**Kick-off memo: palletizing robot arm for rental**

A rental firm wants a robot arm that stacks cartons on pallets, for warehouses that need extra hands in peak season. Each unit changes site several times a year, runs three shifts, gets knocked about, and is set up by fitters who did not build it. We plan 300 a year. The aim is a works cost of 30,000 euros with floor fixing and carton gripper. The controller cabinet exists and is not part of this job.

What it has to do:

- Carry 165 kg at the tool flange, gripper included. Hirers fit their own tools, so the flange face is ISO 9409-1-160-6-M10.
- Reach 2.6 m from its turning axis to the wrist centre, and serve pallets anywhere round it, with no dead sector. It slews at 80°/s or more.
- Set a carton down upright, on its side or on its end, and repeat a position within ±1 mm.
- Our gripper takes cartons of up to 12 kg, packed tight on all four sides, with tops from 520 x 220 mm.
- Stand on ordinary warehouse concrete without a foundation. The floor fixing is at most 1.9 m square, and everything together at most 2.5 t, for the usual fork truck.
- Run on 400 V three-phase with 8 kW, and on compressed air at 6 bar.
- Work at 0 to 40 °C in dust and spray, with motors, gears and plugs to IP65.
- Drop neither arm nor carton at an emergency stop or a power failure.
- Survive a runaway into the end of any axis's travel at the price of a wearing part, not of a main part.
- Let a fitter change any motor with hand tools and a hoist, and set the axis to zero without measuring equipment.

Processes and suppliers are open.

## Design

**1. Six axes in series**

A four-axis arm with parallel links keeps its flange level and saves two drives, but it cannot lay a carton on its side. So I use six rotary axes, J1 to J6. J2 lies 420 mm out and 740 mm up, the lower arm is 1,230 mm long, and the wrist centre is 1,230 mm ahead of J3 and 250 mm above it. Reach is 420 + 1,230 + √(1,230² + 250²) = 2,905 mm.

The lower arm hangs on one side of the turret. A fork would need a second bearing at each joint. Here the reducer's own main bearings carry the link, and the motor sits on the axis behind it.

**2. The shoulder decides the masses**

At full stretch the payload alone loads J2 with 165 x 9.81 x 2.74 = 4.4 kN m. With the links it is about 11 kN m (estimate), against a reducer rated at 5.4.

- A counterweight 0.6 m behind J2 would need about 1,000 kg to give 5.9 kN m. That breaks the 2.5 t limit.
- Three nested springs in a swinging case do it instead. Their rates add up to about 43 N/mm. With the arm level they pull 26 kN on a 229 mm lever: 5.9 kN m.

That leaves J2 at most 5.2 kN m to hold (estimate), and spares its motor current within the 8 kW. The spare 0.2 kN m equals 8 kg at the wrist. So the housings beyond J3 are cast in A356 aluminium, while base, turret, lower arm and balancer case are ductile iron.

The three wrist motors, 12 kg each, sit behind the elbow. At the wrist they would add 36 x 9.81 x 1.15 = 0.41 kN m and overload J2.

**3. Torque, axis by axis**

Needs are with the load's centre at the flange. J1 to J3 are estimates; J4 and J5 count the payload only.

| Axis | Ratio | Speed at 3,000 rpm | Needs, kN m | Axis rating, kN m | Motor x ratio, kN m (J1 to J3 up to 2,000 rpm) |
|---|---|---|---|---|---|
| J1 | 180 | 100°/s | 4.6 to reach 80°/s in 1 s | 4.5, peak 11 | 6.0 |
| J2 | 200 | 90°/s | 5.2 | 5.4 | 6.6 |
| J3 | 165 | 109°/s | 3.5 | 4.5 | 5.4 |
| J4 | 141 | 128°/s | 0.41 | 1.09 | 1.35 |
| J5 | 139 | 129°/s | 0.41 | 0.80 | 1.34 |
| J6 | 92 | 195°/s | 0 if centred | 0.41 | 0.89 |

J1's need assumes about 3,300 kg m² at full reach. J4's main bearings take 2.9 kN m of tilt, and the payload gives 165 x 9.81 x 0.605 = 0.98. In the forearm tube the payload causes about 11 MPa, so stiffness and casting set its wall of about 9 mm.

Two motor sizes, three of each, keep the hirer's spares few.

**4. A full turn that still has a stop**

A motor on J1's axis would block the harness. It stands beside the axis instead, and drives a hollow reducer through 26 and 102 teeth. The harness rises through an 88 mm bore.

A fixed stop and a turret lug, each 48 mm wide and meeting at a radius of about 330 mm, would cost 17° of turn. Instead the stop is a dog that swings 27° to either side, so J1 turns a little more than once round.

Behind each of the dog's two buffers stands a steel crush tube. It folds 38 mm at about 200 kN, which is 7.6 kJ, against 6.7 kJ for a driven runaway (estimates). The tube is then replaced.

**5. Three drives through one forearm**

Concentric shafts carry J4, J5 and J6: a tube 65/48 mm, a tube 44/30 mm and a 23 mm bar. J5 turns through a mitre pair. J6 goes through a mitre pair, a spur pair in the wrist's left side and a second mitre pair. Shims before and behind each mitre gear set its mesh.

Our own spur gears are hobbed in tempered 42CrMo4 and nitrided, not ground. J1's pair has 0.15 mm of backlash. At the flange that is 0.15 / 127.5 / 46 x 3,160 mm = 0.08 mm, small beside ±1 mm, so grinding would be money wasted.

**6. Floor and gripper**

The arm tips its base with about 14 kN m at rest. Anchored through its own foot, with bolts 800 mm apart, one side would pull 17.5 kN. A plate 1,650 mm square has anchor rows 1,530 mm apart, and four anchors share 9 kN. It is 30 mm thick and weighs 640 kg; at 60 mm the whole would pass 2.5 t.

Fingers find no gap between packed cartons, so the gripper lifts by vacuum. Six 60 mm cups cover 440 x 190 mm. The gripper, hose bracket included, ends 255 mm along and 104 mm across from its middle, so it stays inside a top of 520 x 220 mm. Capped rails 568 and 308 mm long would stand out by 24 and 44 mm, and strike the pallet when a carton is laid down. The carton sensor stands between two cups, 65 mm off the middle; outside them, at 125 mm, it would look past such a top. At 0.5 bar the six cups hold about 640 N (estimate).

**7. Lines that survive the twisting**

Motor, encoder and air lines are held at the connector plate and again on the turret, and twist between the two. A 66 mm conduit then loops outside the lower arm to the elbow. The gripper's hose runs along the forearm on a sprung carriage with 280 mm of travel. With the hose fitted, J4 and J6 are kept within ±180°.

**Making, at 300 a year**

- Eight main castings: sand-cast, since dies would not pay. They have 1.2° of draft and 4 mm of stock on machined faces. The aluminium ones get T6 before machining.
- Shafts, spacers, flanges: turned; the shafts' bearing seats are ground.
- Floor plate: flame-cut. Steel covers, shelf and gaskets: laser-cut, bent where needed.
- Cheek and gear cover: milled from plate.
- Gripper rails, cup holders, tie rods, crush tubes: sawn from stock.
- Springs: hot-coiled from peeled bar, shot-peened and preset.
- Bought: motors with brakes and encoders, cycloidal reducers, mitre gears, bearings, seals, valves, ejector, cups.

**Assembly and service**

1. Anchor the plate. Join cable tube, J1 reducer, centre gear and turret, screw them into the base, and bolt the base down.
2. Fit the connector plate, stop dog and J1 motor, then the J2 drive and the lower arm.
3. Close the balancer in a press and pin it on with the arm upright.
4. Build forearm and wrist on a bench, join them to the elbow housing, and hoist that onto the lower arm.
5. Add wrist motors, valve shelf, lines and gripper. Fill with grease.
6. Set each axis to zero with a gauge pin through two reamed holes.

Every motor unscrews from outside. For J2 to J5 the arm or the wrist is slung first, because the brake leaves with the motor. For J2 the arm also stands upright, with a jack screw in the balancer's cover holding the springs, which could otherwise lift it out of the sling. If the motor is dead, the hoist brings the arm upright while the brake is released in short steps.

**Check against the brief**

The changes required below before release are not yet in the model: it lacks the cups' 90 mm offset, the full-speed stops on J2, J3 and J5, the air reservoir and the valves' guard.

- 165 kg: to be tested. J2 has only 4% in hand on estimated masses, so the links must be weighed before release, and the springs strengthened if they are too heavy. J5 takes a load centre at most 0.24 m ahead of the flange, less the wrist's own weight.
- Flange face: met, six M10 on a 160 mm circle, 100 mm recess, 10 mm pin.
- Reach 2.6 m: met, 2.9 m. No dead sector: met, ±180°. Slewing 80°/s: met, 100°/s.
- Cartons on side or end: the six axes allow it, and the gripper ends inside the smallest top, but missed for tops under 384 mm wide, where the wrist strikes the pallet: when J4 is turned, its cheek reaches up to √(156² + 112²) = 192 mm below the flange's axis. So before release the cups must sit 90 mm off that axis, toward the side laid down. Still to be worked out are an adapter that carries both rails there and clears the wrist when J5 folds, and the hose's way to them.
- ±1 mm: to be tested; the reducers' own play adds to the gears'. One minute of arc at J1 alone is 0.9 mm at the flange, so the play allowed must be specified to the maker.
- Cartons: the cups fit the smallest tops, 440 x 190 mm over them, and the carton sensor looks at such a top 45 mm inside its edge. Grip on 12 kg at full speed to be tested. This gripper cannot use the arm's full payload.
- Floor fixing: met, 1.65 m. Ordinary concrete: to be tested; the 9 kN holds only at rest, and the pull at an emergency stop is still to be worked out. Mass: met, 1.9 t budgeted; heavier castings may bring it to 2.1 t.
- Three shifts, knocks and moves: not shown. The life of reducers, gears and springs is to be worked out, and the valves need a guard. The plate takes lifting eyes but has no fork pockets, so the way to lift it by fork truck must be settled.
- 400 V: met, all six motors are made for it. Air at 6 bar: to be tested with the ejector. 8 kW: missed when J1 speeds up to 80°/s while J2 lifts at 60°/s, 4.6 x 1.40 + 5.2 x 1.05 = 12 kW. The controller must limit the two together; then to be tested over a working cycle.
- IP65: to be tested. The base itself is open below and round the harness.
- 0 to 40 °C: to be tested. Bearing fits in aluminium are sized to 70 °C.
- Nothing drops: to be tested for the arm. J2's brake holds 45 x 200 = 9.0 kN m and J3's 7.4. Valves that keep their state and a non-return valve hold the carton at first, but cardboard leaks, so for the carton it is missed when a power failure stops the compressor too. Before release an air reservoir, with a non-return valve at its inlet, must be added.
- Runaway: J1 to be tested. Missed on J2 and J3: their polyurethane buffers stop set-up speed only, and full speed relies on the controller's limits and the brakes. J4 to J6 have no end stops: the hose tears, and J5 strikes the wrist itself, so it is missed on J5 too. Before release J2, J3 and J5 need stops with a replaceable part that gives way at full speed, which may cost some travel.
- Motor change and zeroing: to be tested with the hirer's fitters.
- 30,000 euros: not costed. Sand castings, unground gears, two motor sizes and one-sided joints serve it.

design.py (build123d, millimetres) builds the pieces and their assembly, and ends with product, the parts list, where each made piece names the folder of its shop programs. Its other words: bodies: what moves as one, the first standing still; joins: how the copies of a body hold; joints: a tree, each at 0 in the pose drawn; holds_by: the pair that keeps a setting, or hand, or load; stops: copies that meet at the end of a range; loops: pins that close a linkage; couples: gears, screws, belts and cables; followers: pushed along until they touch; springs: their two ends; cables: drawn only; order: each copy with the way it comes from, and how far; show: about six seconds of the product at work; stands: false if it is held, hung or bolted down; mounted: what a wall, door or bench holds; pushed: stays until it is moved on; yearly: how many are made in a year; spec: the ratings, loads, sizes and flows of such a product; drives: what moves each axis; tools: tool points with their payload; unit: two parts of one bought reducer or screw; tolerances: datums, sizes and fits that matter, by piece. Part 1 of 6:

FILE: design.py
"""Six-axis palletizing robot, 165 kg, on its floor plate, with a six-cup carton gripper."""
import math
from collections import namedtuple
from functools import cache

from build123d import *


# ---------------------------------------------------------------- axes
PLATE_T = 30
SHOULDER = (420, 740)  # J2 out from J1, and above the mounting face
ARM_L = 1230  # J2 to J3
FORE_Z = 250  # J3 to the forearm's axis
FORE_L = 1230  # J3 to the wrist centre
FLANGE_X = 255  # wrist centre to the tool flange
POSE = {"J1": -86, "J2": 2, "J3": 43, "J4": 0, "J5": 45, "J6": 4}  # from: arm toward +x, lower arm upright, forearm level
RANGE = {"J1": (-180, 180), "J2": (-75, 95), "J3": (-165, 80), "J4": (-360, 360), "J5": (-125, 125), "J6": (-360, 360)}
OVERRUN, J2_OVERRUN = 1, 0.3  # degrees from the end of a range to its buffer
O = (0, 0)

# ---------------------------------------------------------------- fits and stock
STOCK = 4  # on faces of castings that are machined
SLIP, WIDE_SLIP = 0.04, 0.1  # comes off a pilot; off those of the reducers, the forearm and the gripper
SNUG, TIGHT, DRIVEN = 0.01, 0.02, 0.03  # interference: bearing housings and shafts of 20; larger shafts, the eye and the rod guide; bushes and the stop dog's pin
WARM, SHRUNK = 0.0005, 0.09  # interference of steel in cast aluminium: a bearing's for each mm across, which lasts to 70 C; the liner's, to 95 C
BACKLASH = 0.03  # comes off a spur gear's teeth, for each mm of module
RUN = 0.1  # comes off a shaft that runs in a bush, which closes 0.03 as it is pressed in
DRAFT = 1.2  # degrees, on patterns and in core boxes
LEAD = 1  # lead-in chamfer
PITCH = {3: 0.5, 4: 0.7, 5: 0.8, 6: 1, 8: 1.25, 10: 1.5, 12: 1.75, 16: 2, 20: 2.5, 24: 3}
CLEAR = {3: 3.4, 4: 4.5, 5: 5.5, 6: 6.6, 8: 9, 10: 11, 12: 13.5, 16: 17.5, 20: 22, 24: 26}
HEAD = {3: 5.5, 4: 7, 5: 8.5, 6: 10, 8: 13, 10: 16, 12: 18, 16: 24, 20: 30}  # ISO 4762
SPOT = {5: 10, 6: 11, 8: 15, 10: 18, 12: 20, 16: 26, 24: 48}  # spot faces and counterbores
HEXAGON = {3: 2.5, 4: 3, 5: 4, 6: 5, 8: 6, 10: 8, 12: 10, 16: 14, 20: 17}
PLUG, SMALL_PLUG, STEM, INLET, G1_8 = (12, 1.5), (10, 1), (16, 1), (20, 1), (9.728, 0.907)  # fine and pipe threads: diameter, pitch
Clip = namedtuple("Clip", "thick root width rim end")  # root, width: of its groove; rim: its free edge; end: from the face that it holds to the end of the seat
CLIPS = {20: Clip(1.2, 19, 1.3, 24.2, 3), 40: Clip(1.75, 37.5, 1.85, 46.3, 6), 60: Clip(2, 57, 2.15, 68.6, 7), 70: Clip(2.5, 67, 2.65, 80.2, 7),  # DIN 471
         32: Clip(1.2, 33.7, 1.3, 27.3, 4), 37: Clip(1.5, 39, 1.6, 31.8, 5), 62: Clip(2, 65, 2.15, 55, 7), 85: Clip(3, 88.5, 3.15, 77, 12)}  # DIN 472
CORD, GROOVE = 4, (3.3, 5.4)  # O-rings on pilots: cord; depth and width of the groove
FACE_CORD, GLAND = 3, (2.3, 4)  # the same for O-rings between faces
FACE_RINGS = {"J1 motor": 122, "Carrier": 80, "Wrist motor": 116, "Forearm": 210, "J4 carrier": 140}  # their bores
GASKET, FOAM = (2, 1.6), (5, 3.4)  # free and fitted
WASHER, WASHER_SPOT = (10.5, 20, 2), 22  # hardened, under the arm's M10 heads that bear on aluminium: 80 N m give 50 kN, and 230 MPa under it
MASTER_PIN, MASTER_LUG = (8, 6), 9  # with an axis at zero, a gauge pin passes from a reamed hole in one link into one in the next: J1 to J3, and the wrist; half a lug for it
Clamp = namedtuple("Clamp", "half high holes")  # of a cable clamp; holes: across, above the foot, the cable's diameter
CLAMP_T, CLAMP_EAR = 24, (20, 8)  # an ear: long, thick


def polar(r, angle, centre=O):
    return centre[0] + r * math.cos(math.radians(angle)), centre[1] + r * math.sin(math.radians(angle))


def bolt_circle(d, count, start=0, centre=O):
    return [polar(d / 2, start + 360 * k / count, centre) for k in range(count)]


def grid(us, vs):
    return [(u, v) for u in us for v in vs]


def both(a):
    return -a, a


def moved(spots, by):
    return [(u + by[0], v + by[1]) for u, v in spots]


# ---------------------------------------------------------------- bought drives
Motor = namedtuple("Motor", "side flange body cap_d cap pilot circle screw shaft shaft_l collar key end_screw rotor_d")
LARGE = Motor(180, 18, 300, 120, 55, 114.3, 200, 12, 35, 79, 5, 10, 12, 104)
SMALL = Motor(130, 12, 200, 92, 45, 110, 145, 8, 24, 58, 4, 8, 8, 72)
PILOT_L = 4
Reducer = namedtuple("Reducer", "d pilot back flange front circle count screw carrier out out_circle out_count out_screw bore")  # z = 0 at the seat of the flange
RV2 = Reducer(370, 325, 63, 38, 53, 345, 24, 12, 280, 67, 230, 18, 16, 62)
RV3 = Reducer(325, 284, 63, 38, 53, 305, 24, 12, 240, 67, 195, 18, 16, 62)
RV4 = Reducer(256, 216, 22, 30, 70, 234, 16, 8, 200, 82, 176, 12, 10, 48)
RV5 = Reducer(190, 160, 22, 20, 34, 175, 12, 8, 136, 42, 112, 12, 10, 24)
RV6 = RV5._replace(out_circle=80, out_count=8)
CARRIER_CAP = (RV5.bore, 7)  # the J5 and J6 carriers are bored through, so that an anvil backs the input while its mitre gear is pressed on; this cap then shuts the bore
RATIO = {"J1": 46, "J2": 200, "J3": 165, "J4": 64, "J5": 80, "J6": 66}
RECESS = 8  # depth of a carrier's pilot in its link
MOTOR_TO_SEAT, MOTOR_WALL = 100, 33  # J2 and J3: motor face to the reducer's seat, and the wall between them
MOTOR_FACE_D = 268  # their motor faces run out past the edge of the cast pads
INPUT_D, INPUT_END = 60, 25  # their input gear, and its end beyond the seat
SEAL, SEAL_WASHER = (60, 85, 10), (12.7, 19, 1.5)

# ---------------------------------------------------------------- floor plate and base
PLATE_W, PLATE_R = 1650, 10
PLATE_BEVEL = 1  # ground along the flame-cut top edge
ANCHORS = sorted({p for a in both(765) for b in (*both(765), *both(255)) for p in ((a, b), (b, a))})
FOOT_W, FOOT_H, FOOT_SKIN, FOOT_RIM = 920, 50, 13, 16
FOOT_BOLTS = grid(both(400), both(325)) + grid(both(325), both(400))
FOOT_SEAT, FOOT_LIFT, FOOT_PARTING = FOOT_H - 2, 2, 40  # it stands on its bosses
FOOT_DOWELS = [(0, y) for y in both(428)]
FOOT_EYES, PLATE_EYES = grid(both(412), both(412)), grid(both(640), both(640))  # M20 for lifting eyes
BASE_H, RIM_R, RIM_Z, SCALLOPS = 290, 300, 250, 20
DECK_Z = (162, 195)  # the bulkhead that carries the J1 reducer
BOX_X, BOX_W, BOX_H = -490, 370, 228
PANEL_Z, PANEL, WINDOW = 138, (310, 160), (260, 116)
PANEL_T = 5
PANEL_SCREWS = grid((-143, 0, 143), [PANEL_Z + v for v in both(69)])
SOCKETS = {"Power socket": ((-55, PANEL_Z - 29), 130), "Signal socket": ((-55, PANEL_Z + 29), 103)}  # place, and the screws' pitch of sizes 24 B and 16 B
BOX_FLOOR, BASE_CLAMP_AT, CLAMP_STANDOFF = 58, (-55, PANEL_Z), (10, 80, 16)  # the harness's clamp stands on the connector plate, and comes out with it; a standoff: across, long, its thread
BASE_CLAMP, BASE_CLAMP_SCREWS = Clamp(72, 100, ((30, 17, 14), (35, 79, 9), (5, 25, 14), (13, 79, 9), (-25, 21, 22), (-15, 79, 16))), grid(both(63), (0,))
J1_ACCESS = ((-238, 0), 34)  # through the window a key reaches each screw under the turret in turn
J1_DRAIN, DRAIN_AT, DRAIN_Y = (-86, 0), (-420, 110), BOX_W / 2 + 3  # a tube leads J1's old grease from under the reducer to a plug in the side of the box
DRAIN_FITTING, DRAIN_UNION, DRAIN_TUBE = 22, (-36, 16), (9, 12)  # how far the fittings stand from their seats; the tube's bore and outside
AIR_INLET = (111, PANEL_Z + 32)
EARTH, BOX_WALL = (-345, 120), 15
BOARD, BOARD_AT, BOARD_T, BOARD_GAP = (76, 54), (54, PANEL_Z + 25), 1.6, 8
BOARD_HOLES = grid(both(33), both(22))
CELLS_AT, CELL_SCREWS = (76, PANEL_Z - 34), grid(both(36), (0,))
CELL_ROWS, CELL_INPUTS = (8, -8), (0, -12)  # each cell in the holder, and its own plug and diode on the board
LID, LID_OPENING, LID_SCREWS = (112, 62), (88, 40), grid(both(50), both(14))  # the cells come out on their lid, and are changed with the controller on
DOG_AT, DOG_Z, DOG_L, DOG_W, DOG_H = (-465, 0), 294, 183, 48, 48
DOG_SWING, DOG_SOLID = 27, 54  # it meets a buffer; it lands on the base, with its head still 20 inside the path of the turret's lug
DOG_NECK, DOG_FLANK = 132, 54  # where its head starts to widen, and the length of that flank
DOG_HUB, DOG_PIN, DOG_SEAT, DOG_HEAD = 36, 44, (40, 50), (56, 5)  # its hub's radius; its pin: journal, seat and head
DOG_STRIKE, DOG_LUG, J1_BUFFER = 86, (60, 42), (50, 20, 12)  # it strikes its buffers so far from the pivot; a lug stands behind each
CRUSH_TUBE = (40, 50, 65)  # behind each J1 buffer: it folds by 38 at about 200 kN, which is 7.6 kJ for the 6.7 of a driven runaway at full reach, and is then replaced

# ---------------------------------------------------------------- J1
J1_CARRIER_D, J1_BODY_D, J1_FLANGE_D, J1_PILOT_D = 380, 440, 510, 430
J1_FLANGE_Z, J1_TOP = (296, 331), 350
J1_CARRIER_SCREWS = bolt_circle(310, 18, 10)
J1_CIRCLE = 476
J1_FROM_ABOVE = (22.5, 37.5, 52.5, 67.5, 82.5, 97.5, 157.5, 202.5, 217.5, 292.5, 307.5)
J1_TOP_SCREWS = [polar(J1_CIRCLE / 2, a) for a in J1_FROM_ABOVE]
J1_UNDER_SCREWS = [polar(J1_CIRCLE / 2, 7.5 + 15 * k) for k in range(24) if 7.5 + 15 * k not in J1_FROM_ABOVE]
J1_MODULE, J1_TEETH = 2.5, (102, 26)
J1_MOTOR_ANGLE, J1_MOTOR_Z = 250, 510
J1_MOTOR = polar(J1_MODULE * sum(J1_TEETH) / 2, J1_MOTOR_ANGLE)
GEAR_Z, GEAR_W, SLEEVE_D = 400, 30, (132, 184)
J1_PINION_Z, J1_WASHER = GEAR_Z - 2, (13.5, 44, 8)  # the end washer is hardened, and spans the pinion's bore
GEAR_SCREWS = bolt_circle(160, 6, 30)
GEAR_BEARING, GEAR_BEARING_Z = (120, 150, 16), 437
TUBE_D, TUBE_BORE, TUBE_FLANGE, TUBE_TOP = 100, 88, (132, 8), 482
TUBE_SCREWS = bolt_circle(117, 4, 45)
TUBE_SEAL, GROMMET = (100, 120, 12), (82, 100, 4, 14)  # a grommet: bore, flange across and thick, length in the tube

# ---------------------------------------------------------------- turret
RING_R, RING_Z, DOME_Z, BOSS_Z, RING_PARTING = 272, 410, 451, 476, 398
DRUM_R, DRUM_Y = 230, (-135, 60)
J2_SEAT = 5
J2_MOTOR_Y = J2_SEAT - MOTOR_TO_SEAT
PIVOT, BALANCER_Y, HORN_R = (-480, 700), 215, 80
HORN_GAP, HORN_OUT = 176, 229  # from the balancer's middle to a horn's faces
TRUNNION, TRUNNION_SEAT, TRUNNION_FLANGE = 50, 60, (110, 12)
TRUNNION_CIRCLE = 86
HORN_ROOTS, BRIDGE_HOLE = {"-Y": ((-215, 420), 62), "+Y": ((-165, 420), 66)}, 68  # centre and radius
BRIDGE = [(-234, 352), (-86, 352), (-85, RING_PARTING, 0), (-86.5, 448), (-190, 471), (-233, 471), (-235, RING_PARTING, 0)]  # the box under the outer horn
BRIDGE_WALL, BRIDGE_Y = 14, (120, 215)  # where its end rises from the ring
STOP_LUG = (360, 48)  # J1: reach and width
TURRET_CLAMP, TURRET_CLAMP_AT = Clamp(22, 88, ((-11, 72, 14), (11, 72, 9), (-11, 48, 14), (11, 48, 9))), (140, -22, 560)
J1_MASTER = polar(287, 36)
STOP_R, STOP_Y, STOP_ANGLES = 262, 34, (-40, 178)  # the faces of the J2 buffers
STOP_SQUEEZE, STOP_LAND = 10, (294, 312)  # after that squeeze the arm's lug lands on iron between these radii, with the arm still clear of the balancer
BUFFER = (50, 28, 12)  # across, high, thread
HORN_HOLDER, FIRST_HOLDER = (-244, 504), (-253, 462)  # the conduit's holders on the outer horn, and inside the other
HOLDER_PITCH, HOLDER_FOOT, HOLDER_H, CONDUIT_D, HOSE_D = 64, 8, (130, 80), 66, 32

# ---------------------------------------------------------------- lower arm
ARM_FACE = J2_SEAT + RV2.out - RECESS
ARM_FRONT = [(210, 0), (238, 200), (250, 420), (246, 620), (232, 820), (208, 1020), (168, ARM_L)]
ARM_BACK = [(-168, ARM_L), (-128, 1115), (-70, 1000), (-40, 830), (-34, 620), (-50, 400), (-108, 220), (-188, 0)]
ARM_INNER = [(ARM_FACE - STOCK, 250), (92, 400), (122, 520), (185, 785), (215, 950), (235, 1100)]
ARM_OUTER = [(378, 1130), (358, 850), (331, 500), (316, 200)]
ARM_CROWN, ARM_HEEL = [(105, ARM_L + 118), (-10, ARM_L + 158), (-128, ARM_L + 108)], [(-142, -126), (0, -194), (146, -132)]
ARM_WALL, ARM_RIB, ARM_PARTING = 13, 11, 270
ARM_HOLLOWS = [([(-112, 165), (-58, 182), (10, 190), (72, 254), (-42, 366), (-66, 290), (-92, 220)], 94), ([(28, 188), (100, 160), (160, 100), (196, 20), (222, 200), (234, 366), (88, 250)], 94),
               ([(80, 264), (216, 373), (-28, 373)], 102), ([(-44, 944), (52, 1080), (-30, 1086), (-98, 1114), (-58, 1004)], 250), ([(68, 1086), (200, 948), (194, 1020), (162, 1185), (122, 1136)], 250),
               ([(-34, 937), (194, 937), (61, 1074)], 244)]  # pockets in the outer side: corners, floor
TOOLING_HOLES = [(-70, 245), (200, 290), (80, 330), (-20, 1040), (150, 1060), (62, 985)]
RIB_Z = (385, 512, 645, 785, 925)
HUB_WEB = 28
J3_SEAT = 145
ARM_TOP_FACE = J3_SEAT + RV3.out - RECESS
CRANK, CRANK_Y, CRANK_PIN, PIN_SLIP = (-240, 0), (96, 188), 40, 0.02  # the balancer's pin, clamped by its end screw
PIN_WASHER = (13.5, 55, 8)  # hardened, it spans the crank's bore
ARM_HOLDERS = [((105, 440), 336), ((95, 850), 366)]
J3_STOP_R, J3_STOP_W, J3_STOP_Y = 228, 70, 194
STRIKER, STRIKER_Y = (54, 24), (176, 214)  # the blocks on the elbow's web that meet the J3 buffers
J2_MASTER, J3_MASTER = polar(216, 50), polar(182, -45)  # from their axes

# ---------------------------------------------------------------- balancer
CASE_R, CASE_WALL, CASE_X, CASE_BAND = 150, 11, (-134, 570), (465, 153)
CASE_BOSS, CASE_RIM = 172, (137, 153)
CASE_PAD, CASE_EYE, CASE_TOP = (56, 50), (497, 0), 165  # on the band, with M12 for a lifting eye
SPRING_SEAT, PISTON_X, PISTON_T, PISTON_STEP = 546, -132, 12, 10
PISTON_L, NUT_POCKET = 56, (56, 34)
# Wire, outside, active coils, free length. They pull 14 kN with the arm upright and 27 kN at 95 degrees, and leave J2 at most 5200 N m to hold.
# They are of peeled bar, shot-peened and preset, and work from 345 MPa to 580 at 75 degrees and 675 at 95.
SPRINGS = {"outer": (24, 268, 10.5, 980), "middle": (19, 212, 13.5, 980), "inner": (15, 166, 16.5, 930)}
SPRING_SEATS = {"outer": SPRING_SEAT, "middle": SPRING_SEAT, "inner": SPRING_SEAT - PISTON_STEP}
ROD_D, ROD_THREAD, ROD_BUSH, ROD_FLATS = 36, 24, (36, 40, 50), (30, 16)  # the flats: across, long
GUIDE_D, GUIDE_SEAT, GUIDE_X = (38, 60), 48, (240, 504)  # the tube with the rod's two bushes: its stock, its seat, its rear end and shoulder
TRUNNION_BUSH = (TRUNNION, 60, 30)
EYE_R, EYE_W, EYE_NECK = 45, 38, 85
EYE_BEARING, EYE_RING, EYE_BALL = (40, 62, 28), 22, 53  # GE 40: its outer ring's width, and the sphere
CASE_SCREWS = bolt_circle(sum(CASE_RIM), 12, 15)
CASE_COVER_T, CASE_COVER_SEAT, CASE_COVER_EDGE = 15, 7, 10

# ---------------------------------------------------------------- elbow and forearm
AXIS = (0, FORE_Z)
SLAB_X, SLAB_Y, SLAB_Z, SLAB_WALL = (185, 305), (-150, 165), (-140, 430), 15
ELBOW_R, J3_MOTOR_Y, ELBOW_FACE, ELBOW_PARTING = 195, J3_SEAT - MOTOR_TO_SEAT, ARM_TOP_FACE - 4, 186
FRONT_WALL, WRIST_MOTOR_X = 30, SLAB_X[0] - 8
WRIST_MODULE, WRIST_CENTRES, WHEEL_W = 2, 96, 16
WRIST_TEETH = {"J6": (40, 56), "J5": (35, 61), "J4": (30, 66)}  # pinion, wheel; each pinion passes the wheels behind its own
MOTOR_ANGLE = {"J6": 235, "J5": 130, "J4": 20}
WHEEL_X = {"J6": 203, "J5": 227, "J4": 252}
WHEEL_HUB = {"J6": (32, -6), "J5": (44, 4), "J4": (76, 14)}  # across, and how far it stands out forward or back
WRIST_MOTORS = {j: polar(WRIST_CENTRES, a, AXIS) for j, a in MOTOR_ANGLE.items()}
PINION_X = WRIST_MOTOR_X + SMALL.collar
PINION_L = WHEEL_X["J4"] + WHEEL_W - PINION_X
PINION_WASHER = (9, 28, 5)  # hardened, it spans the pinion's bore
HATCH_AT, HATCH, HATCH_OPENING, HATCH_T = (5, 10), (236, 150), (176, 90), 4
HATCH_SCREWS = grid([HATCH_AT[0] + u for u in (-102, 0, 102)], [HATCH_AT[1] + v for v in both(59)])
ELBOW_PLUGS = [(238, 123), (238, 290)]  # to drain, at the foot of the gear room's floor, and to fill with 2.7 l of fluid grease, in which all three wheels dip
GEAR_FLOOR, PARTITION = [(SLAB_Y[0] + SLAB_WALL, 112, 4), (24, 121, 60), (SLAB_Y[1] - SLAB_WALL, 205, 10)], 13  # the room below it, behind the hatch, is dry
ELBOW_HOLDER, ELBOW_HOLDER_ANGLE = (150, 380), 20
ELBOW_TOOLING = [(55, 262), (100, 330), (168, -118), (165, 165)], [(-60, 415), (60, 415), (-55, -129), (15, -129)]  # holes along y and along x
SHELF_SCREWS = grid((215, 275), (-105, 120))
ELBOW_EYE = (245, 20)  # M12 for a lifting eye
ROOT_R, ROOT_T, ROOT_PILOT, ROOT_CIRCLE = 145, 22, 200, 260
TUBE_R, FORE_WALL, J4_SEAT = 78, 9, 880
ROOT_DOWEL = (0, ROOT_CIRCLE / 2)
BULKHEAD, J4_PLUG_X = (828, 842), 850  # the wall that keeps the J4 reducer's grease in
J4_MASTER = (RV4.circle / 2, 0)  # the pin passes the reducer's flange by its pin hole
HOSE_GUIDE, HOSE_PAD, HOSE_UP, CLAMP_FOOT, CLAMP_PITCH = 745, 88, 28, 6, 40
RETRACTOR, RETRACTOR_END, RETRACTOR_SEAT, CARRIAGE_L = (395, 715), 5, 3, 30  # a sprung carriage holds the hose's end, and pays it out as the wrist winds it up
RETRACTOR_SCREWS = grid((470, 650), (0,))
HOSE_START, HOSE_TRAVEL = RETRACTOR[0] + RETRACTOR_END, RETRACTOR[1] - RETRACTOR[0] - 2 * RETRACTOR_END - CARRIAGE_L
B6904, B6804, B6808, B6908, B6912, B6914 = (20, 37, 9), (20, 32, 7), (40, 52, 7), (40, 62, 12), (60, 85, 13), (70, 100, 16)
ROOT_BEARING_X, MID_BEARING_X, REAR_BEARING_X = 309, WHEEL_X["J5"] + WHEEL_W + WHEEL_HUB["J5"][1], 186
ROOT_SEAL = (70, B6912[1], 8)  # against the root bearing's circlip, it keeps the gear room's grease out of the forearm; it runs on the root spacer, which is pressed on
END_CAP, CAP_SUNK = (B6904[1], 7), 0.5  # behind the rear bearing; how far a cap lies under its face
FLOAT = 1  # room beside the outer rings that slide in their seats: those of the centre gear, the middle and the rear bearing
KEY_L, KEY, FLAT_KEY = 16, (6, 6, 3.5), (8, 5, 2.5)  # DIN 6885 B: wide, high, depth in the shaft; the hollow shafts take the flat key that their walls allow

# ---------------------------------------------------------------- wrist (origin at the wrist centre)
WRIST_SEAT = J4_SEAT + RV4.out - FORE_L
WRIST_FLANGE_R, WRIST_FLANGE_X, SKIRT_X = 116, -232, -306
NOSE_END, NOSE_D, NOSE_FLANGE, NOSE_SCREWS = -68, 76, (116, 10), bolt_circle(98, 4, 45)
HEAD_R, NECK_R, J5_SEAT, HEAD_FACE, JOURNAL_END = 112, 62, -92, -124, 100
HEAD_FORM = [(HEAD_R, -66), (100, -40), (80, -3), (70, 30), (62, 62)]
CHEEK_Y, CHEEK_W, CHEEK_END = (-156, -128), 170, 186
CHEEK_SCREWS, CHEEK_DOWELS = grid((134, 166), (-62, 0, 62)), [(150, z) for z in both(31)]
CHEEK_SEAT = CHEEK_Y[0] + 11
SIDE_Y, POCKET_Y, COVER_T = (68, 126), 101, 10
CROSS_MODULE, CROSS_TEETH, CROSS_W, CROSS_Y = 2, 63, 18, 104
LAY_X = CROSS_MODULE * CROSS_TEETH
POCKET_R, COVER_R = 68, 84
COVER_SCREWS = [polar(76, a) for a in (90, 150, 210, 270)] + [polar(76, a, (LAY_X, 0)) for a in (90, 30, -30, -90)]
SUPPORT_Y = JOURNAL_END - CLIPS[70].end - B6914[2]
SUPPORT_FLOAT, J5_SEAL, SEAL_RING_L = 2, (80, 100, 10), 14  # the reducer alone locates J5: the support bearing's outer ring slides in a steel liner, so far from the lip seal
LINER_D, LINER_FLANGE, LINER_END = 116, (124, 3), SUPPORT_Y - SUPPORT_FLOAT - J5_SEAL[2]
CARTRIDGE_D, CARTRIDGE_FLANGE, CARTRIDGE_Y = 60, (94, 4), 93  # the lay shaft is built up on the bench, and goes in with its mitre gear on; shims under the flange set the mesh
CARTRIDGE_SCREWS = bolt_circle(82, 4, 45)
WRIST_PLUG, HAND_PLUG, COVER_PLUGS = (-160, 0), (146, -80), grid((LAY_X / 2,), both(52))  # one on each side, to fill and to drain
J5_MASTER, J6_MASTER_X, J6_LUG = (104.5, 0), 231, (111, 123)  # J6's lug reaches over the tool flange
J6_SEAT, BARREL_R, BARREL_END = 187, 106, 207
Mitre = namedtuple("Mitre", "module teeth face bore hub back front key")  # back, front: from the apex
MITRE_L = Mitre(3, 30, 16, 40, 58, 68, 45, FLAT_KEY)
MITRE_S = Mitre(2.5, 22, 11, 20, 34, 38, 22, KEY)
SHIM, SHIM_D = 0.5, {20: 28, 40: 50, 60: 75}  # DIN 988: a pack of 0 to 1 before and behind each mitre gear sets its mesh
MITRE_SPACER = 4.5
CROSS_SHAFT, CROSS_BEARINGS = (MITRE_S.front - SHIM - CLIPS[20].end, CROSS_Y + CROSS_W + CLIPS[20].end), (MITRE_S.back + SHIM + MITRE_SPACER, 85)
NOSE_BEARING_X, FRONT_BEARING_X = NOSE_END - CLIPS[62].end - B6908[2], -CROSS_BEARINGS[0] - B6804[2]
OUTER_SHAFT = (65, 48, WHEEL_X["J4"] - CLIPS[60].end, 905)  # in the forearm: outside, bore, from, to
MIDDLE_SHAFT = (44, 30, WHEEL_X["J5"] - CLIPS[40].end, FORE_L - MITRE_L.front + SHIM + CLIPS[40].end)
INNER_SHAFT = (23, 0, REAR_BEARING_X, FORE_L - CROSS_SHAFT[0])
FLANGE_D, FLANGE_CIRCLE, FLANGE_RECESS, FLANGE_PIN = 200, 160, (100, 8), (0, 80)  # ISO 9409-1-160-6-M10
FLANGE_PILOT = 6  # depth of the J6 carrier in the flange
FLANGE_SCREWS = bolt_circle(FLANGE_CIRCLE, 6)

# ---------------------------------------------------------------- valve shelf and gripper
SHELF_T, SHELF_BEND, COIL_AT, COIL_R, COIL_ANGLE, COIL_TURNS = 6, 9, (378, 193, 475), 111, 45, 7  # the coil of spare bus cable
SHELF_CLAMP, SHELF_CLAMP_AT = Clamp(38, 54, tuple((u, z, d) for z, ds in ((20, (11, 11, 11, 14)), (41, (9, 9, 9, 9))) for u, d in zip((-27, -9, 9, 27), ds))), (268, 165)  # for the motors' leads
VALVES_AT, EJECTOR_AT = (345, -95), (345, 45)
UNIT_SCREWS, UNIT_FOOT = grid((0,), both(52)), 10
ADAPTER_D, ADAPTER_T = 200, 22
RAIL, RAIL_L, CROSS_L = 30, 470, 200  # with all that they carry, they end inside the smallest carton's top, 520 x 220
CUP_Y, CUP_Z = (-190, 0, 190), both(65)
RAIL_SCREWS = both(58)
HOLDER_L, HOLDER_W, TIE_D, TIE_L, TIE_AT, PORT_AT = 92, 45, 8, 430, (17, 36), 66  # the tie rods lie outside the rail screws and the carton sensor
STEM_L, CUP_D, CUP_H = 120, 60, 24
NIPPLE, BARB = (12, 9), (17, 4)  # a cup's neck lies behind the barb of its stem
MANIFOLD_Y, SENSOR_Y, SENSOR_L, RAIL_CAP = 213, 95, 85, (4, 8, 10, 0.05)  # the sensor stands on a gripper rail, between two cups; a cap: thick; its peg, across, long and tight
BRACKET_T, BRACKET_BEND, BRACKET_W, BRACKET_H, BRACKET_CLAMP = 4, 6, (170, 60, 30), 132, 100  # it holds the hose's end over the distributor; its width at foot, bend and top


# ================================================================ features
def point(axis, level, u, v):
    """u, v: x and y for Z, x and z for Y, y and z for X."""
    return Vector(*{"X": (level, u, v), "Y": (u, level, v), "Z": (u, v, level)}[axis[-1]])


def along(way):
    return point(way, -1 if way[0] == "-" else 1, 0, 0)


def plane(way, level=0, at=O):
    return Plane(point(way, level, *at), x_dir=point(way, 0, 1, 0), z_dir=along(way))


def outline(axis, level, corners, radius=0):
    """A flat outline; a third number rounds that corner, radius rounds the others."""
    face = Face(Wire.make_polygon([point(axis, level, *c[:2]) for c in corners]))
    for c in corners:
        if r := c[2] if len(c) > 2 else radius:
            face = face.fillet_2d(r, [min(face.vertices(), key=lambda v: (Vector(v) - point(axis, level, *c[:2])).length)])
    return face


def box(u0, u1, v0, v1):
    return [(u0, v0), (u1, v0), (u1, v1), (u0, v1)]


def centred(size, at=O):
    return box(at[0] - size[0] / 2, at[0] + size[0] / 2, at[1] - size[1] / 2, at[1] + size[1] / 2)


def disc(axis, level, d, at=O):
    return Face(Wire.make_circle(d / 2, plane(axis, level, at)))


def link(axis, level, a, ra, b, rb):
    """The outline round two circles."""
    turn = math.degrees(math.atan2(b[1] - a[1], b[0] - a[0]))
    side = math.degrees(math.acos((ra - rb) / math.dist(a, b)))
    p, q = ([point(axis, level, *polar(r, turn + t, c)) for t in ts] for c, r, ts in ((a, ra, (side, 180, -side)), (b, rb, (-side, 0, side))))
    return Face(Wire([Edge.make_three_point_arc(*p), Edge.make_line(p[2], q[0]), Edge.make_three_point_arc(*q), Edge.make_line(q[2], p[0])]))


def prism(axis, a, b, corners, radius=0, mode=Mode.ADD):
    extrude(outline(axis, a, corners, radius), amount=b - a, dir=along(axis), mode=mode)


def boss(axis, a, b, d, spots=(O,), mode=Mode.ADD):
    extrude([disc(axis, a, d, at) for at in spots], amount=b - a, dir=along(axis), mode=mode)


def tapered(face, axis, length):
    """An extrusion that narrows away from its face, so that it leaves the sand."""
    way = along(axis) * math.copysign(1, length)
    return Solid.extrude_taper(face if face.normal_at().dot(way) > 0 else -face, way * abs(length), DRAFT)


def drafted(axis, a, b, corners, radius=0, mode=Mode.ADD):
    add(tapered(outline(axis, a, corners, radius), axis, b - a), mode=mode)


def drafted_boss(axis, a, b, d, spots):
    add([tapered(disc(axis, a, d, at), axis, b - a) for at in spots])


def lean(length):
    """How far a wall of that height leans with its draft."""
    return length * math.tan(math.radians(DRAFT))


def rounded(face, axis, length, radius):
    """An extrusion with the edges of both ends rounded."""
    body = Solid.extrude(face, along(axis) * length)
    return body.fillet(radius, [e for e in body.edges() if abs((e @ 0.5 - e @ 0).dot(along(axis))) < 1e-6])


def turned(axis, profile, at=O, mode=Mode.ADD):
    """Revolves a half section of (radius, level) or (radius, level, corner radius)."""
    section = outline("Y", 0, profile).moved(Location(plane(axis, 0, at)))
    revolve(section, Axis(point(axis, 0, *at), along(axis)), mode=mode)


def steps(outside, inside=(), lead=0.5):
    """A half section from lists of (diameter, from, to), with every outside corner chamfered."""
    ends = [(0, outside[-1][2]), (0, outside[0][1])]
    inner = [(d / 2, z) for d, a, b in reversed(inside) for z in (b, a)]
    if inside:
        inner = ([ends[0], (0, inside[-1][2])] if inside[-1][2] < ends[0][1] else []) + inner + ([(0, inside[0][1]), ends[1]] if inside[0][1] > ends[1][1] else [])
    corners, out = [(d / 2, z) for d, a, b in outside for z in (a, b)] + (inner or ends), []
    for p, c, n in zip(corners[-1:] + corners, corners, corners[1:] + corners[:1]):
        if c[0] and (c[0] - p[0]) * (n[1] - c[1]) > (c[1] - p[1]) * (n[0] - c[0]) and min(math.dist(p, c), math.dist(n, c)) > 1.5 * lead > 0:
            out += [tuple(c[k] + (q[k] - c[k]) * lead / math.dist(q, c) for k in (0, 1)) for q in (p, n)]
        else:
            out.append(c)
    return out


def cylinder(way, d, a, b, at=O):
    return Solid.make_cylinder(d / 2, abs(b - a), plane(way[-1], min(a, b), at))


# What is machined. way: the side that the tool comes from; levels are coordinates along that axis.
Seat = namedtuple("Seat", "note way at d floor top mouth island", defaults=(None, 0))  # a round face or recess; mouth: where its lead-in is
Pad = namedtuple("Pad", "note way corners floor top")  # a raised face, milled flat
Holes = namedtuple("Holes", "note way spots d top bottom kind fine", defaults=("drill", None))  # drill, blind, spot, ream, blind ream, tap, tap through; fine: a pitch that isn't coarse
Groove = namedtuple("Groove", "note way at d root a b")  # in a shaft or bore of diameter d
Gland = namedtuple("Gland", "note way at bore face")  # the groove of an O-ring in a face


def tap_drill(d, fine=None):
    return round(d - (fine or PITCH[d]) + 0.01, 1)


def warm_seat(bearing):
    """The bore in cast aluminium that still holds an outer ring when it is warm."""
    return round(bearing[1] * (1 - WARM), 2)


def pitch(f):
    return f.fine or PITCH.get(f.d, 0)


def fine_tap(note, way, spots, thread, top, bottom, kind="tap through"):
    return Holes(note, way, spots, thread[0], top, bottom, kind, thread[1])


def clip_groove(d, face, side, way="+Z", at=O):
    """For the circlip that holds a face at that level; it lies on the higher side (1) or the lower (-1)."""
    return Groove(f"circlip groove {d}", way, at, d, CLIPS[d].root, face, face + side * CLIPS[d].width)


def gland(ring, way, at, face):
    return Gland(f"{ring} O-ring groove", way, at, FACE_RINGS[ring], face)


def pilot_ring(pilot):
    """The root of an O-ring's groove in a pilot."""
    return round(pilot - 2 * GROOVE[0], 1)


def annulus(way, diameters, a, b, at):
    return cylinder(way, max(diameters), a, b, at).cut(cylinder(way, min(diameters), a, b, at))


def cutters(f):
    out = -1 if f.way[0] == "-" else 1
    if isinstance(f, Pad):
        return [Solid.extrude(outline(f.way, f.floor, f.corners), along(f.way) * abs(f.top - f.floor))]
    if isinstance(f, Groove):
        return [annulus(f.way, (f.root, f.d + math.copysign(1, f.d - f.root)), f.a, f.b, f.at)]
    if isinstance(f, Gland):
        return [annulus(f.way, [f.bore + FACE_CORD + w for w in both(GLAND[1])], f.face - out * GLAND[0], f.face, f.at)]
    if isinstance(f, Seat):
        if f.island:
            return [annulus(f.way, (f.d, f.island), f.floor, f.top, f.at)]
        return [cylinder(f.way, f.d, f.floor, f.top, f.at)] + ([Solid.make_cone(f.d / 2 - LEAD, f.d / 2 + LEAD, 2 * LEAD, plane(f.way, f.mouth - out * 2 * LEAD, f.at))] if f.mouth is not None else [])
    holes = [cylinder(f.way, f.d, f.bottom, f.top, at) for at in f.spots]
    if f.kind == "tap":
        holes += [cylinder(f.way, tap_drill(f.d, f.fine), f.bottom - out * 2 * pitch(f), f.bottom, at) for at in f.spots]
    return holes


def machine(features):
    for f in features:
        add(cutters(f), mode=Mode.SUBTRACT, clean=False)


def tapped(features):
    """The threads among a piece's holes."""
    return [{"male": False, "d": f.d, "pitch": pitch(f), "from": list(point(f.way, f.top, *at)), "to": list(point(f.way, f.bottom, *at))}
            for f in features if isinstance(f, Holes) and f.kind.startswith("tap") for at in f.spots]


def flank(module, teeth, backlash):
    """One flank of an involute tooth of 20 degrees, root to tip, as (radius, angle from the tooth's middle)."""
    r = module * teeth / 2
    base, root, tip = r * math.cos(math.radians(20)), r - 1.25 * module, r + module
    involute = lambda x: math.tan(math.acos(base / x)) - math.acos(base / x)
    start = max(base, root)
    radii = [start + (tip - start) * k / 4 for k in range(5)]
    curve = [(x, (math.pi * module / 2 - backlash) / (2 * r) + involute(r) - involute(x)) for x in radii]
    return ([(root, curve[0][1])] if root < base else []) + curve


def gear_outline(module, teeth, level):
    side, edges = flank(module, teeth, BACKLASH * module), []
    at = lambda r, a: Vector(r * math.cos(a), r * math.sin(a), level)
    for k in range(teeth):
        mid, step = 2 * math.pi * k / teeth, 2 * math.pi / teeth
        up, down = [at(r, mid - a) for r, a in side], [at(r, mid + a) for r, a in side]
        for run in (up, down):
            edges += [Edge.make_spline(run[-5:])] + ([Edge.make_line(*run[:2])] if len(run) > 5 else [])
        edges += [Edge.make_three_point_arc(up[-1], at(side[-1][0], mid), down[-1]),
                  Edge.make_three_point_arc(down[0], at(side[0][0], mid + step / 2), at(side[0][0], mid + step - side[0][1]))]
    return Face(Wire(edges))


def key_top(bore, key):
    """From the axis to the floor of a hub's keyway."""
    return bore / 2 + key[1] - key[2] + 0.3


def hub_keyway(bore, key, a, b):
    prism("Z", a, b, box(0, key_top(bore, key), *both(key[0] / 2)), mode=Mode.SUBTRACT)


def keyway_ends(middle, key, out):
    """The centres of a keyway's round ends; out: the side on which it runs out of the shaft's end."""
    return [middle + s * (KEY_L / 2 + key[0] * (s == out)) for s in both(1)]


def shaft_keyways(seats):
    """seats: (diameter, middle, key, out); the keyways face +x."""
    for d, z, key, out in seats:
        a, b = keyway_ends(z, key, out)
        extrude(link("X", d / 2 - key[2], (0, a), key[0] / 2, (0, b), key[0] / 2), amount=key[1], dir=(1, 0, 0), mode=Mode.SUBTRACT)


# ================================================================ castings
def motor_screws(motor, at):
    return bolt_circle(motor.circle, 4, 45, at)


def case_screws(rv, at=O):
    return bolt_circle(rv.circle, rv.count, 180 / rv.count, at)


def carrier_screws(rv, at=O):
    if rv == RV2:  # two groups, beside the rib of the arm's hub
        return [polar(rv.out_circle / 2, s * (22 + 17 * k), at) for s in both(1) for k in range(rv.out_count // 2)]
    return bolt_circle(rv.out_circle, rv.out_count, 180 / rv.out_count, at)


def holder_screws(at, angle):
    return bolt_circle(HOLDER_PITCH, 2, angle, at)


def clamp_screws(clamp, at=O, angle=0):
    return bolt_circle(2 * clamp.half + CLAMP_EAR[0], 2, angle, at)


def master(axis, way, at, top, bottom, kind="blind ream"):
    return Holes(f"{axis} mastering hole", way, [at], MASTER_PIN[axis > "J3"], top, bottom, kind)


def joint_seats(name, rv, at, seat, face):
    """What a housing needs for a reducer on its left and a large motor on its right."""
    motor = seat - MOTOR_TO_SEAT
    return [Seat(f"{name} reducer flange seat", "+Y", at, rv.d + 4, seat, face + STOCK),
            Seat(f"{name} reducer pilot", "+Y", at, rv.pilot, seat - 42, seat, seat),
            Holes(f"{name} reducer screws", "+Y", case_screws(rv, at), rv.screw, seat, seat - 30, "tap"),
            Seat(f"{name} motor face", "-Y", at, MOTOR_FACE_D, motor, motor - STOCK),
            Seat(f"{name} motor pilot", "-Y", at, LARGE.pilot, motor + 6, motor, motor),
            Seat(f"{name} lip seal seat", "-Y", at, SEAL[1], motor + 8 + SEAL[2], motor + 6, motor + 6),
            Holes(f"{name} motor screws", "-Y", motor_screws(LARGE, at), LARGE.screw, motor, motor + 21, "tap")]


def joint_room(rv, seat, wide, rim):
    """The cored room round a reducer, as a half section."""
    motor = seat - MOTOR_TO_SEAT
    return [(0, motor - 10), (35, motor - 10), (35, motor + MOTOR_WALL), (wide, motor + MOTOR_WALL, 10), (wide, seat - 40, 10), (rv.pilot / 2 - STOCK, seat - 40),
            (rv.pilot / 2 - STOCK, seat + STOCK), (rim, seat + STOCK, 5), (rim, seat + 70), (0, seat + 70)]


def beside_dog(side, along_dog, aside):
    """A point beside the stop dog, when that is swung to one side."""
    return polar(aside, side * (DOG_SWING + 90), polar(along_dog, side * DOG_SWING, DOG_AT))


def buffer_hole(size, seat):
    """For a buffer's stud."""
    deep = 1.7 * size[2]
    add([Solid.make_cylinder(d / 2, long, seat.offset(-long)) for d, long in ((size[2], deep), (tap_drill(size[2]), deep + 2 * PITCH[size[2]]))], mode=Mode.SUBTRACT)


DOG_BACK = DOG_W / 2 + J1_BUFFER[1] + CRUSH_TUBE[2]
DOG_LAND = polar(DOG_W / 2, DOG_SOLID + 90, polar(DOG_NECK, DOG_SOLID, DOG_AT))[0]  # the faces that the flanks of its head land on
DOG_SEATS = [Plane((*beside_dog(s, DOG_STRIKE, DOG_BACK), DOG_Z + DOG_H / 2), x_dir=(0, 0, 1), z_dir=(*polar(1, s * (DOG_SWING - 90)), 0)) for s in both(1)]
DOG_STAND = box(-482, -376, *both(BOX_W / 2 - 1))
BASE_CUTS = [
    *[Seat("mounting boss", "-Z", at, 72, 0, -STOCK) for at in FOOT_BOLTS + FOOT_DOWELS],
    Holes("foot bolts", "-Z", FOOT_BOLTS, CLEAR[24], 0, FOOT_H),
    Holes("foot dowels", "-Z", FOOT_DOWELS, 20, 0, FOOT_H, "ream"),
    Holes("carrier screw seats", "-Z", J1_CARRIER_SCREWS, SPOT[16], DECK_Z[0] - 6, DECK_Z[0], "spot"),
    Seat("rim", "+Z", O, 2 * RIM_R + 10, BASE_H, BASE_H + STOCK),
    Seat("J1 carrier seat", "+Z", O, J1_CARRIER_D, DECK_Z[1], DECK_Z[1] + RECESS, DECK_Z[1] + RECESS),
    Holes("carrier screws", "+Z", J1_CARRIER_SCREWS, CLEAR[16], DECK_Z[1], DECK_Z[0]),
    Holes("foot bolt seats", "+Z", FOOT_BOLTS, SPOT[24], FOOT_H, FOOT_SEAT, "spot"),
    Seat("stop dog boss", "+Z", DOG_AT, 2 * DOG_HUB + 6, DOG_Z, DOG_Z + STOCK),
    Seat("stop dog pin seat", "+Z", DOG_AT, DOG_SEAT[0], DOG_Z - DOG_SEAT[1] - 4, DOG_Z, DOG_Z),
    Holes("lifting eyes", "+Z", FOOT_EYES, 20, FOOT_H, FOOT_LIFT, "tap through"),
    master("J1", "+Z", J1_MASTER, BASE_H, BASE_H - 14),
    fine_tap("drain union", "+Y", [DRAIN_AT], INLET, DRAIN_Y, BOX_W / 2 - BOX_WALL),
    Holes("earth screw", "+Z", [EARTH], 8, BOX_H, BOX_H - BOX_WALL, "tap through"),
    Holes("connector plate screws", "-X", PANEL_SCREWS, 6, BOX_X, BOX_X + 15, "tap")]


@cache
def base_casting():
    with BuildPart() as foot:
        for level in (FOOT_LIFT, FOOT_H):
            drafted("Z", FOOT_PARTING, level, centred((FOOT_W, FOOT_W)), 30)
        fillet(foot.edges().group_by(Axis.Z)[-1], 8)
        drafted("Z", -STOCK, FOOT_H - FOOT_SKIN, centred((FOOT_W - 2 * FOOT_RIM,) * 2), 15, Mode.SUBTRACT)
        drafted_boss("Z", FOOT_PARTING, FOOT_LIFT, 728, [O])
        drafted_boss("Z", FOOT_PARTING, -STOCK, 57, FOOT_BOLTS)
        for u, v in grid(both(1), both(1)):  # ribs from the bolts to the cone and the rim
            drafted("Z", FOOT_PARTING, FOOT_LIFT, box(u * 317, u * 333, v * 100, v * 450))
            drafted("Z", FOOT_PARTING, FOOT_LIFT, box(u * 100, u * 450, v * 317, v * 333))
            drafted("Z", FOOT_PARTING, FOOT_LIFT, box(u * 390, u * 452, v * 390, v * 452), 20)  # under a lifting eye
        drafted_boss("Z", FOOT_PARTING, -STOCK, 45, FOOT_DOWELS)
    with BuildPart() as rear:
        drafted("Z", FOOT_H - 6, BOX_H, box(BOX_X - 30, -200, *both(BOX_W / 2 + lean(BOX_H - FOOT_H))))
        fillet(rear.edges().group_by(Axis.Z)[-1].filter_by(Axis.X), 12)
        prism("X", BOX_X - 60, BOX_X, centred((900, 900)), mode=Mode.SUBTRACT)
    with BuildPart() as base:
        add(foot.part)
        turned("Z", [(0, FOOT_H - 10), (392, FOOT_H - 10), (392, FOOT_H), (358, FOOT_H + 1, 45), (256, 226, 20), (256, RIM_Z), (RIM_R, RIM_Z, 5), (RIM_R, BASE_H + STOCK), (0, BASE_H + STOCK)])
        boss("Z", RIM_Z - 1, RIM_Z + 22, 50, bolt_circle(2 * RIM_R - 14, SCALLOPS, 9), Mode.SUBTRACT)
        add(rear.part)
        drafted("Z", BOX_H - 15, BASE_H, DOG_STAND, 14)
        boss("Z", BOX_H - 5, DOG_Z + STOCK, 2 * DOG_HUB, [DOG_AT])
        for s in both(1):
            lug = outline("Z", BASE_H - 1, [beside_dog(s, *p) for p in box(DOG_STRIKE - DOG_LUG[0] / 2, DOG_L, DOG_BACK, DOG_BACK + DOG_LUG[1])], 4)
            extrude(lug & outline("Z", BASE_H - 1, [(min(x, DOG_LAND), y) for x, y in inset(DOG_STAND, 2)], 12), amount=DOG_Z + DOG_H + 4 - BASE_H, dir=(0, 0, 1))
        drafted("Z", BOX_H - 5, 268, box(-395, -240, -28, 28))
        turned("Z", [(0, -10), (350, -10), (350, FOOT_H - 10), (268, DECK_Z[1] - 13, 12), (205, DECK_Z[1] - 13, 12), (180, DECK_Z[0] - 3, 6), (125, DECK_Z[0] - 3), (125, DECK_Z[1] + 3),
                     (J1_CARRIER_D / 2 - STOCK, DECK_Z[1] + 3), (J1_CARRIER_D / 2 - STOCK, DECK_Z[1] + RECESS), (238, DECK_Z[1] + RECESS, 10), (238, 255, 20), (254, 275, 10), (254, 300), (0, 300)], mode=Mode.SUBTRACT)
        prism("X", BOX_X - 10, BOX_X + 20, centred(WINDOW, (0, PANEL_Z)), 12, Mode.SUBTRACT)
        add(Solid.extrude(outline("Y", BOX_WALL - BOX_W / 2, box(BOX_X + 20, -215, BOX_FLOOR, BOX_H - BOX_WALL), 10), (0, BOX_W - 2 * BOX_WALL, 0)).cut(cylinder("Z", 560, DECK_Z[1] - 15, 300)), mode=Mode.SUBTRACT)
        for s in both(1):
            prism("Z", 200, 262, box(-464, -394, *sorted((s * 50, s * 104))), 14, Mode.SUBTRACT)
        boss("Z", DECK_Z[0] - 20, BASE_H, J1_ACCESS[1], J1_ACCESS[:1], Mode.SUBTRACT)
        add(tapered(disc("Z", DOG_Z + 10, DOG_SEAT[0] - 2 * STOCK, DOG_AT), "Z", -DOG_SEAT[1] - 10), mode=Mode.SUBTRACT)
    return base.part


def make_base():
    with BuildPart() as base:
        add(base_casting())
        machine(BASE_CUTS)
        add([Solid.make_cylinder(CLEAR[J1_BUFFER[2]] / 2, DOG_LUG[1] + 2, seat.offset(-DOG_LUG[1] - 1)) for seat in DOG_SEATS], mode=Mode.SUBTRACT)
    return base.part


HORNS = {"-Y": BALANCER_Y - HORN_OUT, "+Y": BALANCER_Y + HORN_OUT}  # their outer faces
INNER_HORN = BALANCER_Y - HORN_GAP, HORNS["-Y"] + 2  # the right horn's cast faces
J2_PLUGS = bolt_circle(330, 2, 285, SHOULDER)  # to fill and to drain
J1_PLUGS = [polar(112, a) for a in (330, 100)]  # to fill and to vent; the drain is under the reducer
TURRET_EYES = [((SHOULDER[0] + 38, -70), SHOULDER[1] + 250), ((PIVOT[0], sum(INNER_HORN) / 2), PIVOT[1] + HORN_R)]  # M16 for lifting eyes, on the drum's boss and the inner horn

TURRET_CUTS = [
    Seat("skirt", "-Z", O, 2 * RING_R + 6, J1_FLANGE_Z[0] - 2, J1_FLANGE_Z[0] - 2 - STOCK),
    Seat("J1 flange seat", "-Z", O, J1_FLANGE_D + 6, J1_FLANGE_Z[1], J1_FLANGE_Z[0] - 2),
    Seat("J1 pilot", "-Z", O, J1_PILOT_D, J1_TOP + 3, J1_FLANGE_Z[1], J1_FLANGE_Z[1]),
    Seat("centre gear bearing seat", "-Z", O, GEAR_BEARING[1], GEAR_BEARING_Z + GEAR_BEARING[2] + FLOAT, GEAR_BEARING_Z, GEAR_BEARING_Z),
    Holes("J1 screws from above", "-Z", J1_TOP_SCREWS, CLEAR[16], J1_FLANGE_Z[1], RING_Z),
    Holes("J1 screws from below", "-Z", J1_UNDER_SCREWS, 16, J1_FLANGE_Z[1], J1_FLANGE_Z[1] + 32, "tap"),
    Holes("J1 screw seats", "+Z", J1_TOP_SCREWS, SPOT[16], RING_Z + 2, RING_Z - 4, "spot"),
    Pad("J1 motor face", "+Z", centred((204, 204), J1_MOTOR), J1_MOTOR_Z, J1_MOTOR_Z + STOCK),
    Seat("J1 motor pilot", "+Z", J1_MOTOR, LARGE.pilot, J1_MOTOR_Z - 6, J1_MOTOR_Z, J1_MOTOR_Z),
    gland("J1 motor", "+Z", J1_MOTOR, J1_MOTOR_Z),
    Holes("J1 motor screws", "+Z", motor_screws(LARGE, J1_MOTOR), LARGE.screw, J1_MOTOR_Z, J1_MOTOR_Z - 21, "tap"),
    Seat("cable tube seal seat", "+Z", O, TUBE_SEAL[1], BOSS_Z - TUBE_SEAL[2], BOSS_Z, BOSS_Z),
    Holes("J1 grease plug seats", "+Z", J1_PLUGS, 22, DOME_Z + 2, DOME_Z - 1, "spot"),
    fine_tap("J1 grease plugs", "+Z", J1_PLUGS, PLUG, DOME_Z - 1, GEAR_BEARING_Z),
    master("J1", "+Z", J1_MASTER, RING_Z, RING_Z - 24, "ream"),
    master("J2", "+Y", moved([J2_MASTER], SHOULDER)[0], DRUM_Y[1], DRUM_Y[1] - 14),
    *[Holes("lifting eye", "+Z", [at], 16, top, top - 28, "tap") for at, top in TURRET_EYES],
    Holes("cable clamp screws", "-X", clamp_screws(TURRET_CLAMP, TURRET_CLAMP_AT[1:]), 8, TURRET_CLAMP_AT[0], TURRET_CLAMP_AT[0] + 17, "tap"),
    *joint_seats("J2", RV2, SHOULDER, J2_SEAT, DRUM_Y[1]),
    Holes("J2 grease plug seats", "-Y", J2_PLUGS, 22, J2_MOTOR_Y - STOCK, J2_MOTOR_Y + 6, "spot"),
    fine_tap("J2 grease plugs", "-Y", J2_PLUGS, PLUG, J2_MOTOR_Y + 6, J2_MOTOR_Y + MOTOR_WALL),
    Holes("first holder's screws", "-Y", holder_screws(FIRST_HOLDER, 0), CLEAR[8], INNER_HORN[1], INNER_HORN[0]),
    *[f for way, y in HORNS.items() for s in [1 if way == "+Y" else -1] for f in (
        Seat("trunnion face", way, PIVOT, 128, y, y + s * STOCK),
        Seat("trunnion bore", way, PIVOT, TRUNNION_SEAT, BALANCER_Y + s * (HORN_GAP - 1), y, y),
        Holes("trunnion screws", way, bolt_circle(TRUNNION_CIRCLE, 4, 45, PIVOT), 8, y, y - s * 17, "tap"))],
    Seat("conduit holder pad", "+Y", HORN_HOLDER, 100, HORNS["+Y"], HORNS["+Y"] + STOCK),
    Holes("conduit holder screws", "+Y", holder_screws(HORN_HOLDER, 0), 8, HORNS["+Y"], HORNS["+Y"] - 17, "tap")]


STOP_TURN = math.degrees(STOP_SQUEEZE / STOP_R)


def buffer_seat(k):
    """Where a J2 buffer stands on its lug, looking toward the arm's stop."""
    angle, s = STOP_ANGLES[k], (1, -1)[k]
    toward = point("Y", 0, *polar(1, angle + 90 * s))
    return Plane(point("Y", STOP_Y, *polar(STOP_R, angle, SHOULDER)) - toward * BUFFER[1], x_dir=(0, 1, 0), z_dir=toward)


def bridge():
    """A box that stands on the ring like a shoe."""
    box_section = Solid.extrude(outline("Y", BRIDGE_Y[0], BRIDGE, 24), (0, HORNS["+Y"] - 12 - BRIDGE_Y[0], 0))
    top = max(c[1] for c in BRIDGE) + 1
    return box_section.cut(Solid.extrude(outline("X", -300, [(BRIDGE_Y[0] - 1, RING_Z - 1), (BRIDGE_Y[1], top), (BRIDGE_Y[0] - 1, top)]), (300, 0, 0)))


def bridge_room():
    inside = Solid.extrude(outline("Y", BRIDGE_Y[0] - 5, inset([c for c in BRIDGE if len(c) == 2], BRIDGE_WALL), 14), (0, BALANCER_Y + HORN_GAP + 25 - BRIDGE_Y[0], 0))
    return inside.cut(cylinder("Z", 2 * RING_R, 300, RING_Z), cylinder("Z", 400, 300, 500)).fuse(cylinder("Y", BRIDGE_HOLE, BALANCER_Y + HORN_GAP, HORNS["+Y"] + 10, HORN_ROOTS["+Y"][0]))
